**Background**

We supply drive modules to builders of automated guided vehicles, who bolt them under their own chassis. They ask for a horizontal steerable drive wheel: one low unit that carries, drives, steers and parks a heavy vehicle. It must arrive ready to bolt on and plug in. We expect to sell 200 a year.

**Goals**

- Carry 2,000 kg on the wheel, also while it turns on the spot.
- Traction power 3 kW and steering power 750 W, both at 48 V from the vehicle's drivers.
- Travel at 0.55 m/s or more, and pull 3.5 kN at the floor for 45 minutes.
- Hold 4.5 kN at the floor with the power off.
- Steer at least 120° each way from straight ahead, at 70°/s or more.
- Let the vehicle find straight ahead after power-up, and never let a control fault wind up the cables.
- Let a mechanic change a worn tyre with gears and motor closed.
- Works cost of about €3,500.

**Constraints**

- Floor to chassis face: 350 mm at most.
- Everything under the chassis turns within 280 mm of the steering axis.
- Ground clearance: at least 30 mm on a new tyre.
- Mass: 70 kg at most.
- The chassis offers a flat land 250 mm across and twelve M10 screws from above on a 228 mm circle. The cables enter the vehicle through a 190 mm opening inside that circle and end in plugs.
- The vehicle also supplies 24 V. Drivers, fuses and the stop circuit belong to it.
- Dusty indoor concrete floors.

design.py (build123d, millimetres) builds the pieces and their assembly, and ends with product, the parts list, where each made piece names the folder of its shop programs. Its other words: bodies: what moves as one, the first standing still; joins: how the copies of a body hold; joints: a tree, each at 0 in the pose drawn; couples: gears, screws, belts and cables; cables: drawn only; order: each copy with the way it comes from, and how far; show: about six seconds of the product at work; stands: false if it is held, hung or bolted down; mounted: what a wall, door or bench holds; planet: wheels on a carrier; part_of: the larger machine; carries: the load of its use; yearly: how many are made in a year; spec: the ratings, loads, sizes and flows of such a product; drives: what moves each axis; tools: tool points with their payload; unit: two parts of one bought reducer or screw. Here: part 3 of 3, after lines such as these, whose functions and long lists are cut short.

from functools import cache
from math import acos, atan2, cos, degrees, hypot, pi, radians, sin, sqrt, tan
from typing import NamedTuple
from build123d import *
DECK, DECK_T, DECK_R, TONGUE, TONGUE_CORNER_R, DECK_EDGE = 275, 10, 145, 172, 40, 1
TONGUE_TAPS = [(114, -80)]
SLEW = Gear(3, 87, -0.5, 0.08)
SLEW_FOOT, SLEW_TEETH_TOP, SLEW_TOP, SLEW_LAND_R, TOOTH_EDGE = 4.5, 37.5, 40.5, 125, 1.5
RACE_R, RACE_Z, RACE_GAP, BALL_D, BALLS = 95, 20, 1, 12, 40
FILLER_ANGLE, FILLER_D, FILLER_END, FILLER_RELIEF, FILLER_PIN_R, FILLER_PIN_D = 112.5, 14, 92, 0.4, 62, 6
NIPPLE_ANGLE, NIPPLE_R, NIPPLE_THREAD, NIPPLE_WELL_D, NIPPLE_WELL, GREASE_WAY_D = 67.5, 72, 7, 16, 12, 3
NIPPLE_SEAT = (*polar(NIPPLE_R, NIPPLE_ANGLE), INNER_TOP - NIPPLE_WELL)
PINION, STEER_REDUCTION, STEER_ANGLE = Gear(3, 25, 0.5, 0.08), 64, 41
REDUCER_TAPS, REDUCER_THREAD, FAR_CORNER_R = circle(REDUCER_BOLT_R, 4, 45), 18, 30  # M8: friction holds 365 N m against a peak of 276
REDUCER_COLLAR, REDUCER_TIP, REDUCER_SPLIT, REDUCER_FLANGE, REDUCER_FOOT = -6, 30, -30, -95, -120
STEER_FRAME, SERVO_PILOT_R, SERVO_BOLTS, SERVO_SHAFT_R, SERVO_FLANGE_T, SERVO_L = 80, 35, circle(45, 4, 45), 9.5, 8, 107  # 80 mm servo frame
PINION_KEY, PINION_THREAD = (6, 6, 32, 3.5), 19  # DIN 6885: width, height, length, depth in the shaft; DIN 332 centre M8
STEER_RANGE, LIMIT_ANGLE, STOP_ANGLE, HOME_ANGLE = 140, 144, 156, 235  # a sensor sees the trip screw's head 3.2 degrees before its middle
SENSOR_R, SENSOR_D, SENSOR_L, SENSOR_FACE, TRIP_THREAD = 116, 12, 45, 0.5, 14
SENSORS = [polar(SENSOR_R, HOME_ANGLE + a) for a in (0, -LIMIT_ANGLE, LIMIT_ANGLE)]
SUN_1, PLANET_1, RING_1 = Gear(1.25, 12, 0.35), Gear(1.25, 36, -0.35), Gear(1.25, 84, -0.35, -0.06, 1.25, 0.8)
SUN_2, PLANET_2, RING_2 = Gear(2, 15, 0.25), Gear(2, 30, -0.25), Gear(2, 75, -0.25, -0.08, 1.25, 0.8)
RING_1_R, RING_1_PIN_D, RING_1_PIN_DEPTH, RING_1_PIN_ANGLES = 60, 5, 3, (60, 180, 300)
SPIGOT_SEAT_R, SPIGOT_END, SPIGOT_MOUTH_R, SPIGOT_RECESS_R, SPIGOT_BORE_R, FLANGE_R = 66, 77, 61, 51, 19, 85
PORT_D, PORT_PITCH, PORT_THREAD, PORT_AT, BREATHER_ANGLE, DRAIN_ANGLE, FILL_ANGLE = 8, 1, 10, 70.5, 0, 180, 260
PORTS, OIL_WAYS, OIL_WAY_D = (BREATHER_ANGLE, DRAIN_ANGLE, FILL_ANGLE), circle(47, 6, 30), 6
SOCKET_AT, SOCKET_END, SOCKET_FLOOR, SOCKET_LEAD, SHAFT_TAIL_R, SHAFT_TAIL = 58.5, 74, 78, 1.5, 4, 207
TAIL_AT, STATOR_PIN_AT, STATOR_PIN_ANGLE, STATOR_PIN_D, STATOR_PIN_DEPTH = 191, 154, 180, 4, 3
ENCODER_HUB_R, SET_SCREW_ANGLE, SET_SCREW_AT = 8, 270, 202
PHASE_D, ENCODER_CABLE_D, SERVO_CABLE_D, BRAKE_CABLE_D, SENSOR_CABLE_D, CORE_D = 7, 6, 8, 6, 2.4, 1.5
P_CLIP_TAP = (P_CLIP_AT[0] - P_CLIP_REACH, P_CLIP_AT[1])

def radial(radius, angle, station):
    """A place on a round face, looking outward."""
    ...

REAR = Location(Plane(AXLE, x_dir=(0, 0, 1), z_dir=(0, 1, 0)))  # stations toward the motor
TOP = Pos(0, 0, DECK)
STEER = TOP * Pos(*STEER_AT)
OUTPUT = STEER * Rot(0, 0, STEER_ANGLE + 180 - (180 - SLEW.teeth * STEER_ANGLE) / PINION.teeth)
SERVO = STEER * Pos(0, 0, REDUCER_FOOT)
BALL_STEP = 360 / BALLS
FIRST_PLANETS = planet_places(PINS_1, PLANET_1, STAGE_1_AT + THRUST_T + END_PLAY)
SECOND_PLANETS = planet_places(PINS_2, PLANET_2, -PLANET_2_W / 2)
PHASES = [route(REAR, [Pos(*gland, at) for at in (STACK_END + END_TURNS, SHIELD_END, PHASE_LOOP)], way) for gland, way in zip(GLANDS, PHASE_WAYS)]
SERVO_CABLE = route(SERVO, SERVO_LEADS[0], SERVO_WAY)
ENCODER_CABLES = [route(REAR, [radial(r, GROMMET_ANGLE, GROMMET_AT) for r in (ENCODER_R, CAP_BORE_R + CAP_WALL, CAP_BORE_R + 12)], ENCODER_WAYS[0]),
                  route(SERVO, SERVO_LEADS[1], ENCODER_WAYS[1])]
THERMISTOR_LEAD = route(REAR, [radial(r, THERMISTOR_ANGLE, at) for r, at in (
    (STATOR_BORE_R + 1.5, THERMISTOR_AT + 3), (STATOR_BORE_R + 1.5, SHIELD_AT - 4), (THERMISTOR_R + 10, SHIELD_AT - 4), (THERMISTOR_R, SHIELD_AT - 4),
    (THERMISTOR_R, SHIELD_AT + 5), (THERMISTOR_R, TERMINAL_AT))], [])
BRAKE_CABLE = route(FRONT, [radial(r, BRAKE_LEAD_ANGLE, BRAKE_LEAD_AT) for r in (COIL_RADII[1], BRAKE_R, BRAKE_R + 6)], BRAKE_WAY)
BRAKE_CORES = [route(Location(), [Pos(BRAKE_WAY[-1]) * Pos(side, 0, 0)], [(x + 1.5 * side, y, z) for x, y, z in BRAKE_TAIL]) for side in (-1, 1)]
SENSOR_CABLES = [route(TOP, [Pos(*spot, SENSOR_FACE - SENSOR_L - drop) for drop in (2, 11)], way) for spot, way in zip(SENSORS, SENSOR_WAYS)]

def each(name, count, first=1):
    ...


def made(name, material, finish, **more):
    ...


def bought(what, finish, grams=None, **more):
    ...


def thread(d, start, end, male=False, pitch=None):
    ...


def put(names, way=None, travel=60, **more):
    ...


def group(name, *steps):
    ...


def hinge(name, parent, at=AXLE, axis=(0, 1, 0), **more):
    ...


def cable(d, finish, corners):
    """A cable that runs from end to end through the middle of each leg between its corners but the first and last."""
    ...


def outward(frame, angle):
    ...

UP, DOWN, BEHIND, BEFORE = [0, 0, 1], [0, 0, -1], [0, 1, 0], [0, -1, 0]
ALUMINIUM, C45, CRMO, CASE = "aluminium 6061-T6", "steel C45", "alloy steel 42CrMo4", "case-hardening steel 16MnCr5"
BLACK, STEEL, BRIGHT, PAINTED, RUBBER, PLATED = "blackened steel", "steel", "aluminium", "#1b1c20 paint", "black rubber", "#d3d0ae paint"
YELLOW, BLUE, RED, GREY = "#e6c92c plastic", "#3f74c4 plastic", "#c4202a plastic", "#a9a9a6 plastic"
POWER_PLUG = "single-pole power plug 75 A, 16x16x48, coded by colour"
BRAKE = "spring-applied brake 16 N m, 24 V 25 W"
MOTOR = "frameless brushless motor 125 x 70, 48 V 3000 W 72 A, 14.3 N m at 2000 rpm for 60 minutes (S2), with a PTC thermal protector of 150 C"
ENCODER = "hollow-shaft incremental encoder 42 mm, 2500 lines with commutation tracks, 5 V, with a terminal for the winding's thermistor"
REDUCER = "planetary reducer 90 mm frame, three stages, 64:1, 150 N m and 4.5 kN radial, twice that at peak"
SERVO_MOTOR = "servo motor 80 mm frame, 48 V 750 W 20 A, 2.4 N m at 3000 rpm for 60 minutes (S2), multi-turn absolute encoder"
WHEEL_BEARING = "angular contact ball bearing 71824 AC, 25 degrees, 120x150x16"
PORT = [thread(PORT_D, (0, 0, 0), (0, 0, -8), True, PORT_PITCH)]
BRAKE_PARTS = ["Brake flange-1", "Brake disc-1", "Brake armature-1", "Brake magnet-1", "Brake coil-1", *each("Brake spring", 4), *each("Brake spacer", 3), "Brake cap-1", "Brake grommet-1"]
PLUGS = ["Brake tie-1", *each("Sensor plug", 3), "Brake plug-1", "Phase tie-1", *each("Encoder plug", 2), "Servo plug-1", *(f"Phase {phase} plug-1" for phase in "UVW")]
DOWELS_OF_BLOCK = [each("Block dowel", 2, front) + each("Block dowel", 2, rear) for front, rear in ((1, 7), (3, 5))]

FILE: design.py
FILLING = [put(f"{name}-{k + 1}", outward(TOP, FILLER_ANGLE + 180), 60, turn={"at": [0, 0, DECK], "axis": UP, "angle": -BALL_STEP * (k + offset)})
           for k in reversed(range(BALLS)) for name, offset in (("Ball spacer", 0.5), ("Ball", 0))]
del FILLING[-1]["turn"]  # the last ball stays at the filling hole

product = {
    "name": "Horizontal steerable drive wheel, 2 t",
    "yearly": 200,
    "pieces": {
        **made("Slewing gear", CRMO, BLACK), **made("Filler plug", C45, BLACK),
        **made("Inner ring", CRMO, BLACK, threads=[thread(6, NIPPLE_SEAT, Vector(NIPPLE_SEAT) - (0, 0, NIPPLE_THREAD))]),
        **made("Top plate", ALUMINIUM, BRIGHT, threads=[*(thread(SENSOR_D, (x, y, 0), (x, y, -DECK_T), pitch=1) for x, y in SENSORS),
                                                        *(thread(6, (x, y, 0), (x, y, -DECK_T)) for x, y in [*TONGUE_TAPS, P_CLIP_TAP])]),
        **made("Front plate", ALUMINIUM, BRIGHT), **made("Rear plate", ALUMINIUM, BRIGHT),
        **made("Spacer block", ALUMINIUM, BRIGHT), **made("Tyre guard", "stainless steel 304", "stainless steel"),
        **made("Stop block", CRMO, BLACK), **made("Diaphragm", "rubber NBR", RUBBER),
        **made("Stop buffer", "rubber PU", RUBBER),  # polyurethane sheet of 95 Shore A
        **made("Tyre", "rubber PU", "#cf982e plastic"),  # cast polyurethane of 93 Shore A
        **made("Rim", C45, BLACK), **made("Hub cover", C45, BLACK), **made("Output ring gear", CRMO, STEEL), **made("Shim", "stainless steel 304", "stainless steel"),
        **made("Fixed carrier", C45, BLACK), **made("First ring gear", CRMO, STEEL),
        **made("Motor spigot", CRMO, BLACK, threads=[thread(PORT_D, *(radial(r, a, PORT_AT).position for r in (FLANGE_R, FLANGE_R - PORT_THREAD)), pitch=PORT_PITCH) for a in PORTS]),
        **made("First planet", CASE, STEEL), **made("Second planet", CASE, STEEL), **made("Planet pin", CASE, STEEL), **made("Second sun", CASE, STEEL),
        **made("First carrier", CRMO, STEEL), **made("Second planet pin", CASE, STEEL), **made("Sun shaft", CASE, STEEL),
        **made("Rotor shaft", CRMO, STEEL), **made("Motor housing", ALUMINIUM, PAINTED), **made("End shield", ALUMINIUM, PAINTED),
        **made("Encoder cover", ALUMINIUM, PAINTED), **made("Brake housing", ALUMINIUM, PAINTED),
        **made("Steering pinion", CASE, BLACK), **made("Pinion washer", C45, BLACK),
        "Ball": {"bought": "BALL 12"},
        "Ball spacer": bought("slewing ring spacer for 12 mm balls", "white plastic", material="PA6"),
        "Filler pin": bought("spring pin ISO 8752 6x36", BLACK, material="spring steel"),
        "Ring seal": bought("slewing ring lip seal, NBR, 188x200x3, with a foot for a 2 mm groove", RUBBER, material="rubber NBR"),
        "Grease nipple": bought("grease nipple DIN 71412 A M6", "zinc steel", threads=[thread(6, (0, 0, 0), (0, 0, -5), True)]),
        "Trip screw": bought("low-head socket screw DIN 7984 M8x12", BLACK, threads=[thread(8, (0, 0, 0), (0, 0, -12), True)]),
        "Stop dowel": {"bought": "ISO2338 8x14"},
        "Stop screw": bought("ISO4762 M8x20", BLACK),
        "Ring screw": bought("ISO4762 M10x55", "zinc steel"),
        "Ring dowel": bought("spring pin ISO 8752 8x20", BLACK, material="spring steel"),
        "Top plate screw": bought("ISO10642 M6x20", BLACK),
        "Reducer screw": bought("ISO10642 M8x25", BLACK),
        "Top plate dowel": {"bought": "ISO2338 8x20"},
        "Sensor": bought("inductive proximity sensor M12x1, flush, 2 mm, PNP 24 V", "nickel", 25, threads=[thread(12, (0, 0, 0), (0, 0, -SENSOR_L), True, 1)]),
        "Sensor nut": bought("sensor lock nut M12x1, 17 across flats", "nickel", threads=[thread(12, (0, 0, 0), (0, 0, 4), pitch=1)]),
        "Block screw": bought("ISO4762 M6x35", BLACK),
        "Block dowel": {"bought": "ISO2338 6x16"},
        "Guard screw": bought("ISO4762 M4x10", BLACK),
        "Hub screw": bought("ISO4762 M8x45", BLACK),
        "Rim screw": bought("ISO4762 M8x16", BLACK),
        "Rim dowel": bought("spring pin ISO 8752 8x50", BLACK, material="spring steel"),
        "Hub O-ring": bought("ORING 157x2", RUBBER, material="rubber NBR"),
        "Wheel bearing inner": bought(WHEEL_BEARING, STEEL, 240),
        "Wheel bearing outer": bought(WHEEL_BEARING, STEEL, 400),
        "Hub seal": bought("radial lip seal DIN 3760 130x150x8, NBR", RUBBER, 60, material="rubber NBR"),
        "Carrier screw": bought("ISO4762 M10x45", BLACK),
        "Post screw": bought("ISO4762 M10x25", BLACK),
        "Carrier seal": bought("radial lip seal DIN 3760 15x26x7, NBR", RUBBER, 4, material="rubber NBR"),
        "Sun washer": bought("thrust washer AS1528, 15x28x1", STEEL),
        "Second needle bearing": bought("drawn-cup needle bearing HK2020, 20x26x20", STEEL, 24),
        "Second thrust washer": bought("thrust washer AS2035, 20x35x1", STEEL),
        "Ring gear pin": bought("spring pin ISO 8752 5x8", BLACK, material="spring steel"),
        "Spigot screw": bought("ISO4762 M8x25", BLACK),
        "Spigot dowel": {"bought": "ISO2338 8x20"},
        "Fill plug": bought("taper plug DIN 906 M8x1", BLACK, threads=PORT),
        "Drain plug": bought("magnetic taper plug DIN 906 M8x1", BLACK, threads=PORT),
        "Breather": bought("gearbox breather M8x1, opens at 0.05 bar", "brass", 6, threads=PORT),
        "Motor O-ring": bought("ORING 130x2", RUBBER, material="rubber NBR"),
        "First needle bearing": bought("drawn-cup needle bearing HK1212, 12x18x12", STEEL, 9),
        "First thrust washer": bought("thrust washer AS1226, 12x26x1", STEEL),
        "Shaft washer": bought("thrust washer AS1528, 15x28x1", STEEL),
        "Motor screw": bought("ISO4762 M8x16", BLACK),
        "Motor seal": bought("radial lip seal DIN 3760 25x40x7, FKM", RUBBER, 10, material="rubber FKM"),
        "Stator": bought(MOTOR, "copper", 3700),
        "Stator pin": bought("spring pin ISO 8752 4x10", BLACK, material="spring steel"),
        "Thermistor": bought(MOTOR, "black plastic", 0.1),
        "Rotor": bought(MOTOR, STEEL, 2400),
        "Rotor key": bought("parallel key DIN 6885 A 8x7x32", STEEL),
        # The 6005, 6004 and 6001 are bought as 2RS C3: greased for life, with the wider clearance that their pressed seats take up
        "Drive bearing inner": {"bought": "BEARING 6005"},
        "Drive bearing outer": {"bought": "BEARING 6005"},
        "Motor bearing inner": {"bought": "BEARING 6004"},
        "Motor bearing outer": {"bought": "BEARING 6004"},
        "Wave spring": bought("wave spring washer for a 42 mm bearing, 35x41.5, free height 3.6, 100 N at 2", STEEL, material="spring steel", flexible=True),
        "Shield screw": bought("ISO4762 M4x12", BLACK),
        "Gland": bought("GLAND M16", "black plastic"),
        "Encoder": bought(ENCODER, "black plastic", 50),
        "Encoder hub": bought(ENCODER, STEEL, 10, threads=[thread(3, *(radial(r, SET_SCREW_ANGLE, SET_SCREW_AT).position for r in (ENCODER_HUB_R, SHAFT_TAIL_R)))]),
        "Encoder set screw": bought("ISO4026 M3x3", BLACK),
        "Encoder screw": bought("ISO4762 M3x8", BLACK),
        "Cover screw": bought("ISO4762 M3x10", BLACK),
        "Encoder grommet": bought("slide-in grommet for a 10 mm slot and a 6 mm cable", RUBBER, material="rubber NBR"),
        "End bearing inner": {"bought": "BEARING 6001"},
        "End bearing outer": {"bought": "BEARING 6001"},
        "Hub key": bought("parallel key DIN 6885 A 4x4x25", STEEL),
        "Brake hub": bought("splined brake hub, bore 12 with keyway, 27 long", STEEL, 80),
        "Hub clip": {"bought": "DIN6799 9"},
        "Brake flange": bought(BRAKE, PLATED, 370),
        "Brake disc": bought(BRAKE, "dark brown plastic", 70),
        "Brake armature": bought(BRAKE, PLATED, 290),
        "Brake magnet": bought(BRAKE, PLATED, 710),
        "Brake coil": bought(BRAKE, "copper", 220),
        "Brake spring": bought(BRAKE, STEEL, 2),
        "Brake spacer": bought(BRAKE, STEEL, 2),
        "Brake cap": bought(BRAKE, "#dedee0 plastic", 3),
        "Brake grommet": bought(BRAKE, RUBBER, 1),
        "Brake screw": bought("ISO4762 M5x35", BLACK),
        "Reducer": bought(REDUCER, BRIGHT, 3200, threads=[*(thread(8, (x, y, -DECK_T), (x, y, -DECK_T - REDUCER_THREAD)) for x, y in REDUCER_TAPS),
                                                       *(thread(5, (x, y, REDUCER_FOOT), (x, y, REDUCER_FOOT + 15)) for x, y in SERVO_BOLTS)]),
        "Reducer output": bought(REDUCER, STEEL, 250, threads=[thread(8, (0, 0, REDUCER_TIP), (0, 0, REDUCER_TIP - PINION_THREAD))]),
        "Reducer input": bought(REDUCER, STEEL, 300),
        "Steering motor": bought(SERVO_MOTOR, PAINTED, 2200),
        "Steering motor shaft": bought(SERVO_MOTOR, STEEL, 700),
        "Servo key": bought("parallel key DIN 6885 A 6x6x22", STEEL),
        "Servo screw": bought("ISO4762 M5x20", BLACK),
        "Pinion key": bought("parallel key DIN 6885 A 6x6x32", STEEL),
        "Pinion screw": bought("ISO10642 M8x20", BLACK),
        "Harness clip": bought("rubber-lined P-clip DIN 3016, 21 x 15", RUBBER, 12),
        "Clip screw": bought("ISO4762 M6x10", BLACK),
        **{f"Phase {phase} plug": bought(POWER_PLUG, colour, 18) for phase, colour in zip("UVW", (YELLOW, BLUE, RED))},
        "Servo plug": bought("three-pole keyed power plug 60 A", "black plastic", 8),
        "Encoder plug": bought("miniature circular plug, 16 poles, keyed, with the screen on its shell", "black plastic", 6),
        "Brake plug": bought("latching plug, 2 poles, 4.2 pitch, 9 A", "black plastic", 3),
        "Sensor plug": bought("latching plug, 3 poles, 2 pitch", "black plastic", 1),
        "Phase tie": bought("marker cable tie 2.5", RED, material="PA6"),
        "Brake tie": bought("marker cable tie 2.5", YELLOW, material="PA6"),
    },
    "bodies": {
        "chassis ring": ["Slewing gear-1", "Trip screw-1", *each("Ring seal", 2)],
        "steering": ["Inner ring-1", *each("Ball", BALLS), *each("Ball spacer", BALLS), "Filler plug-1", "Filler pin-1", "Grease nipple-1", *each("Ring screw", 8),
                     *each("Ring dowel", 2), "Diaphragm-1", "Top plate-1", *each("Top plate screw", 4), *each("Top plate dowel", 2), *each("Sensor", 3),
                     *each("Sensor nut", 3), "Stop block-1", *each("Stop buffer", 2), *each("Stop dowel", 2), "Stop screw-1",
                     "Front plate-1", "Rear plate-1", *each("Spacer block", 2), *each("Block screw", 8), *each("Block dowel", 8), "Tyre guard-1", *each("Guard screw", 4),
                     *each("Wheel bearing inner", 2), "Shim-1", "Fixed carrier-1", *each("Carrier screw", 6), *each("Post screw", 3), "Carrier seal-1", "Sun washer-1",
                     *each("Second planet pin", 3), *each("Second thrust washer", 6), "Motor spigot-1", *each("Spigot screw", 8), "Spigot dowel-1",
                     "First ring gear-1", *each("Ring gear pin", 3), "Fill plug-1", "Drain plug-1", "Breather-1", "Motor O-ring-1",
                     "Motor housing-1", *each("Motor screw", 4), "Motor seal-1", "Stator-1", "Stator pin-1", "Thermistor-1", "Drive bearing outer-1", "Motor bearing outer-1",
                     "Wave spring-1", "End shield-1", *each("Shield screw", 6), *each("Gland", 3), "Encoder-1", "Encoder cover-1", *each("Encoder screw", 2),
                     *each("Cover screw", 3), "Encoder grommet-1", "Brake housing-1", "End bearing outer-1", *(name for name in BRAKE_PARTS if name != "Brake disc-1"),
                     *each("Brake screw", 3), "Reducer-1", *each("Reducer screw", 4), "Steering motor-1", *each("Servo screw", 4), "Harness clip-1", "Clip screw-1", *PLUGS],
        "traction": ["Rim-1", "Tyre-1", *each("Hub cover", 2), "Output ring gear-1", *each("Hub screw", 8), *each("Rim screw", 8), *each("Rim dowel", 2),
                     *each("Hub O-ring", 2), *each("Wheel bearing outer", 2), *each("Hub seal", 2)],
        **{f"second planet {k}": [f"Second planet-{k}", f"Second needle bearing-{k}"] for k in (1, 2, 3)},
        "sun carrier": ["Second sun-1", "First carrier-1", *each("Planet pin", 3), *each("First thrust washer", 6), "Shaft washer-1"],
        **{f"first planet {k}": [f"First planet-{k}", f"First needle bearing-{k}"] for k in (1, 2, 3)},
        "traction rotor": ["Rotor shaft-1", "Rotor-1", "Rotor key-1", "Drive bearing inner-1", "Motor bearing inner-1", "Encoder hub-1", "Encoder set screw-1",
                           "Sun shaft-1", "End bearing inner-1", "Hub key-1", "Brake hub-1", "Hub clip-1", "Brake disc-1"],
        "pinion": ["Reducer output-1", "Pinion key-1", "Steering pinion-1", "Pinion washer-1", "Pinion screw-1"],
        "steering rotor": ["Reducer input-1", "Steering motor shaft-1", "Servo key-1"],
    },
    # Stator, first ring gear and pinion are shrunk on hot; the pinion's fit alone holds 330 N m, and heat-conducting epoxy bonds the stator when the housing is hot
    # Dowels, spring pins and seals are drawn at their nominal size and grip by their own oversize
    "joins": [
        ["Tyre-1", "Rim-1", "overmould"],
        ["Diaphragm-1", "Inner ring-1", "glue"],
        *([name, "Stop block-1", "glue"] for name in each("Stop buffer", 2)),
        *([one, other, "press"] for others, other in [
            (each("Ring seal", 2), "Slewing gear-1"), (["Filler pin-1"], "Inner ring-1"), ([*each("Ring dowel", 2), *each("Stop dowel", 2)], "Top plate-1"),
            ([*each("Top plate dowel", 2), "Spigot dowel-1"], "Rear plate-1"), (each("Rim dowel", 2), "Output ring gear-1"),
            *((names, f"Spacer block-{k}") for k, names in enumerate(DOWELS_OF_BLOCK, 1)),
            (["Wheel bearing outer-1", "Hub seal-1"], "Hub cover-1"), (["Wheel bearing outer-2", "Hub seal-2"], "Hub cover-2"),
            (["Carrier seal-1", *each("Second planet pin", 3)], "Fixed carrier-1"),
            (["First ring gear-1", *each("Ring gear pin", 3)], "Motor spigot-1"),
            (["Second sun-1", *each("Planet pin", 3)], "First carrier-1"),
            *(([f"{stage} needle bearing-{k}"], f"{stage} planet-{k}") for stage in ("First", "Second") for k in (1, 2, 3)),
            (["Motor seal-1", "Stator-1", "Stator pin-1", "Drive bearing outer-1"], "Motor housing-1"),
            (["Rotor-1", "Drive bearing inner-1", "Motor bearing inner-1"], "Rotor shaft-1"),
            (["End bearing inner-1"], "Sun shaft-1"), (["End bearing outer-1"], "Brake housing-1"), (["Steering pinion-1"], "Reducer output-1"),
        ] for one in others),
    ],
    "joints": [
        hinge("steering", "chassis ring", (0, 0, DECK + RACE_Z), UP, range=[-STEER_RANGE, STEER_RANGE]),
        hinge("traction", "steering"),
        *(hinge(f"second planet {k + 1}", "steering", place.position) for k, place in enumerate(SECOND_PLANETS)),
        hinge("sun carrier", "steering"),
        *(hinge(f"first planet {k + 1}", "sun carrier", place.position) for k, place in enumerate(FIRST_PLANETS)),
        hinge("traction rotor", "steering"),
        hinge("pinion", "steering", STEER.position, UP),
        hinge("steering rotor", "steering", SERVO.position, UP),
    ],
    "couples": [
        *({"follows": f"second planet {k}", "drive": "traction", "ratio": RING_2.teeth / PLANET_2.teeth, "between": [f"Second planet-{k}", "Output ring gear-1"]} for k in (1, 2, 3)),
        {"follows": "sun carrier", "drive": "second planet 1", "ratio": -PLANET_2.teeth / SUN_2.teeth, "between": ["Second sun-1", "Second planet-1"]},
        *({"follows": f"first planet {k}", "drive": "sun carrier", "ratio": -RING_1.teeth / PLANET_1.teeth, "between": [f"First planet-{k}", "First ring gear-1"], "planet": True}
          for k in (1, 2, 3)),
        {"follows": "traction rotor", "drive": "sun carrier", "ratio": 1 + RING_1.teeth / SUN_1.teeth, "between": ["Sun shaft-1", "First planet-1"], "planet": True},
        {"follows": "pinion", "drive": "steering", "ratio": SLEW.teeth / PINION.teeth, "between": ["Steering pinion-1", "Slewing gear-1"], "planet": True},
        {"follows": "steering rotor", "drive": "pinion", "ratio": STEER_REDUCTION, "between": ["Reducer input-1", "Reducer output-1"], "unit": True},
    ],
    "drives": [  # motor torque x ratio x 0.9, rated for 60 minutes (S2); peak at twice the rated current
        {"joint": "steering", "by": ["Steering motor-1", "Steering motor shaft-1"], "rated": 480, "peak": 960, "speed": 81},
        {"joint": "traction", "by": ["Stator-1", "Rotor-1"], "rated": 515, "peak": 1030, "speed": 300, "brake": True},
    ],
    "tools": [{"on": "Slewing gear-1", "at": [0, 0, DECK + SLEW_TOP], "payload_kg": 2000}],  # the vehicle's weight on the chassis face; there is no tool
    # Every screw goes in with threadlocker, and the plugs and breather with thread sealant; the shim is chosen for 0.02 to 0.04 of preload in the wheel
    # A worn tyre comes off toward the front with the gears closed: home sensor, brake, brake housing, front plate (its two ring screws too), rim screws
    "order": [
        put("Fixed carrier-1"),
        put([*each("Second planet pin", 3), "Sun washer-1"], BEHIND),
        *(group(f"cover {k}", put(f"Hub cover-{k}"), put([f"Wheel bearing inner-{k}", f"Wheel bearing outer-{k}"], out, 40), put(f"Hub seal-{k}", out, 20),
                put(f"Hub O-ring-{k}", back, 10)) for k, out, back in ((1, BEFORE, BEHIND), (2, BEHIND, BEFORE))),
        put("@cover 1", BEHIND, 70),
        group("ring gear", put("Output ring gear-1"), put(each("Rim dowel", 2), BEFORE, 50)),
        put("@ring gear", BEHIND, 70),
        put(each("Second thrust washer", 3), BEHIND),
        *(group(f"{stage.lower()} planet {k}", put(f"{stage} planet-{k}"), put(f"{stage} needle bearing-{k}", BEHIND, 30)) for stage in ("First", "Second") for k in (1, 2, 3)),
        *(put(f"@second planet {k}", BEHIND) for k in (1, 2, 3)),
        put(each("Second thrust washer", 3, 4), BEHIND, 40),
        put("@cover 2", BEHIND, 40),
        put(each("Hub screw", 8), BEFORE, 80),
        group("spigot", put("Motor spigot-1"), put("First ring gear-1", BEHIND, 40),
              *(put(f"Ring gear pin-{k + 1}", outward(REAR, a), 40) for k, a in enumerate(RING_1_PIN_ANGLES)), put("Shim-1", BEFORE, 30), put("Motor O-ring-1", BEHIND, 10),
              put("Breather-1", UP, 20), put("Drain plug-1", DOWN, 20)),
        group("rear plate", put("Rear plate-1"), put("Spigot dowel-1", BEHIND, 20), put(each("Top plate dowel", 2), UP, 30), put("@spigot", BEHIND, 70),
              put(each("Spigot screw", 8), BEHIND, 40)),
        put("@rear plate", BEHIND, 50),
        put(each("Post screw", 3), BEHIND, 90),
        group("first stage", put("Second sun-1"), put("First carrier-1", BEHIND, 20), put([*each("First thrust washer", 3), "Shaft washer-1"], BEHIND, 10),
              put("Sun shaft-1", BEHIND, 170), *(put(f"@first planet {k}", BEHIND, 40) for k in (1, 2, 3)), put(each("First thrust washer", 3, 4), BEHIND, 30),
              put(each("Planet pin", 3), BEHIND, 50)),
        put("@first stage", BEHIND, 210),
        put("Carrier seal-1", BEFORE, 80),
        group("wheel", put("Rim-1"), put("Tyre-1", in_place="poured")),
        put("@wheel", BEFORE, 170),
        put(each("Rim screw", 8), BEFORE, 30),
        *(group(f"block {k}", put(f"Spacer block-{k}"), put(names[:2], BEFORE, 20), put(names[2:], BEHIND, 20)) for k, names in enumerate(DOWELS_OF_BLOCK, 1)),
        *(put(f"@block {k}", BEFORE, 100) for k in (1, 2)),
        put(each("Block screw", 4, 5), BEHIND, 50),
        put("Front plate-1", BEFORE, 90),
        put(each("Block screw", 4), BEFORE, 50),
        put("Brake housing-1", BEFORE, 70),
        put(each("Carrier screw", 6), BEFORE, 70),
        put(["End bearing inner-1", "End bearing outer-1"], BEFORE, 50),
        group("rotor", put("Rotor shaft-1"), put("Rotor key-1", UP, 20), put("Rotor-1", BEHIND, 130), put(["Drive bearing inner-1", "Drive bearing outer-1"], BEFORE, 40),
              put(["Motor bearing inner-1", "Motor bearing outer-1"], BEHIND, 40)),
        group("shield", put("End shield-1"), put("Wave spring-1", BEFORE, 40), *(put(name, BEHIND, 30) for name in each("Gland", 3))),
        group("motor", put("Motor housing-1"), put("Motor seal-1", BEHIND, 120), put(["Stator-1", "Thermistor-1"], BEHIND, 100), put("Stator pin-1", outward(REAR, STATOR_PIN_ANGLE), 30),
              put("@rotor", BEHIND, 130), put("@shield", BEHIND, 60),
              put(each("Shield screw", 6), BEHIND, 40), put(["Encoder-1", "Encoder hub-1"], BEHIND, 20), put(each("Encoder screw", 2), BEHIND, 30),
              put("Encoder set screw-1", outward(REAR, SET_SCREW_ANGLE), 25), put("Encoder grommet-1", BEHIND, 30), put("Encoder cover-1", BEHIND, 30),
              put(each("Cover screw", 3), BEHIND, 30)),
        put("@motor", BEHIND, 40),
        put(each("Motor screw", 4), BEHIND, 160),
        put("Fill plug-1", outward(REAR, FILL_ANGLE), 30),
        {"put": ["Hub key-1"], "path": [[0, 0, 5], [0, -40, 0]]},
        put("Brake hub-1", BEFORE, 40),
        put("Hub clip-1", UP, 30),
        put(BRAKE_PARTS, BEFORE, 40),
        put(each("Brake screw", 3), BEFORE, 50),
        put("Tyre guard-1", UP, 40),
        put(each("Guard screw", 4), UP, 30),
        group("servo", put(["Steering motor-1", "Steering motor shaft-1"]), put("Servo key-1", outward(SERVO, 0), 20)),
        group("steering drive", put(["Reducer-1", "Reducer output-1", "Reducer input-1"]), put("Pinion key-1", outward(OUTPUT, 0), 20),
              put("@servo", DOWN, 50), put(each("Servo screw", 4), DOWN, 140)),
        group("top plate", put("Top plate-1"), put(each("Sensor nut", 3), DOWN, 10), put(each("Sensor", 3), DOWN, 20), put([*each("Ring dowel", 2), *each("Stop dowel", 2)], UP, 20),
              put("Stop block-1", UP, 20), put("Stop screw-1", DOWN, 30), put(each("Stop buffer", 2), UP, 20),
              put("@steering drive", DOWN, 50), put(each("Reducer screw", 4), UP, 30), put("Harness clip-1", DOWN, 30), put("Clip screw-1", DOWN, 20)),
        {"put": ["@top plate"], "path": [[0, 0, 15], [0, 3, 0], [0, 0, 265]]},
        put(each("Top plate screw", 4), UP, 30),

        group("slewing ring", put("Slewing gear-1"), put("Inner ring-1", UP), *FILLING, put("Filler plug-1", outward(TOP, FILLER_ANGLE + 180), 50),
              put("Filler pin-1", UP, 50), put("Grease nipple-1", UP, 30), put("Ring seal-1", UP, 20), put("Ring seal-2", DOWN, 20), put("Trip screw-1", DOWN, 20)),
        put("@slewing ring", UP, 30),
        put(each("Ring screw", 8), UP, 80),
        put("Diaphragm-1", UP, 40),
        put("Steering pinion-1", UP),
        put("Pinion washer-1", UP, 20),
        put("Pinion screw-1", UP, 30),
        *(put(name, DOWN, 20) for name in PLUGS),
    ],
    # The battery, both servo drivers, the controller and the stop button belong to the vehicle: the cables end at their plugs.
    # The harness is drawn as shipped, turning with the frame; in the vehicle it rises from the diaphragm to fixed sockets in a loop that takes the twist
    # 48 V from the battery, 92 A (184 A for 10 s), through the vehicle's 125 A fuse and the contactor that the stop button opens:
    #   traction driver, 75 A (150 A peak) > three phase leads of 13 mm2 with 75 A plugs > stator
    #   steering driver, 20 A (40 A peak) > servo cable 3 x 2.5 mm2 with a 60 A plug > steering motor
    # 24 V from the vehicle's converter, fused at 2 A:
    #   traction driver's brake output, 1.1 A with a varistor, dead when the contactor opens > brake cable 2 x 0.75 mm2 > brake coil, which lifts the brake
    #   steering driver's home and two limit inputs, 15 mA each > three sensor cables 3 x 0.14 mm2 > the sensors that see the trip screw
    # 5 V from each driver, 0.2 A:
    #   traction driver's feedback input > grey screened cable of 8 twisted pairs > encoder (A, B, Z, U, V, W, supply) and, by its terminal,
    #     the stator's thermistor, on which the driver cuts out
    #   steering driver's feedback input > black screened cable of 6 cores > the servo's absolute encoder
    "cables": [
        *(cable(PHASE_D, colour, corners) for colour, corners in zip((YELLOW, BLUE, RED), PHASES)),
        *(cable(ENCODER_CABLE_D, colour, corners) for colour, corners in zip((GREY, RUBBER), ENCODER_CABLES)),
        cable(CORE_D, GREY, THERMISTOR_LEAD),
        cable(SERVO_CABLE_D, RUBBER, SERVO_CABLE),
        cable(BRAKE_CABLE_D, RUBBER, BRAKE_CABLE),
        *(cable(CORE_D, RED, corners) for corners in BRAKE_CORES),
        *(cable(SENSOR_CABLE_D, GREY, corners) for corners in SENSOR_CABLES),
    ],
    "show": [
        {"move": {"traction": 360}, "seconds": 1.4, "steady": True},
        {"move": {"steering": 90, "traction": 720}, "seconds": 1.4},
        {"move": {"steering": -70, "traction": 1080}, "seconds": 2.2},
        {"move": {"steering": 0, "traction": 720}, "seconds": 1.4},
    ],
    "stands": False,
    "mounted": ["Slewing gear-1"],
    "part_of": "automated guided vehicle",
    "carries": [{"on": ["Tyre-1"], "newtons": 19620, "way": UP}],
    "spec": {
        "grams": 60000,
        "volts": 48, "watts": 3750,
        "mates": [["Slewing gear-1", "PCD 228"]],
        "loads": [{"joint": "traction", "newton_metres": 572}, {"joint": "steering", "newton_metres": 535}],  # motor torque x ratio, before losses
    },
}
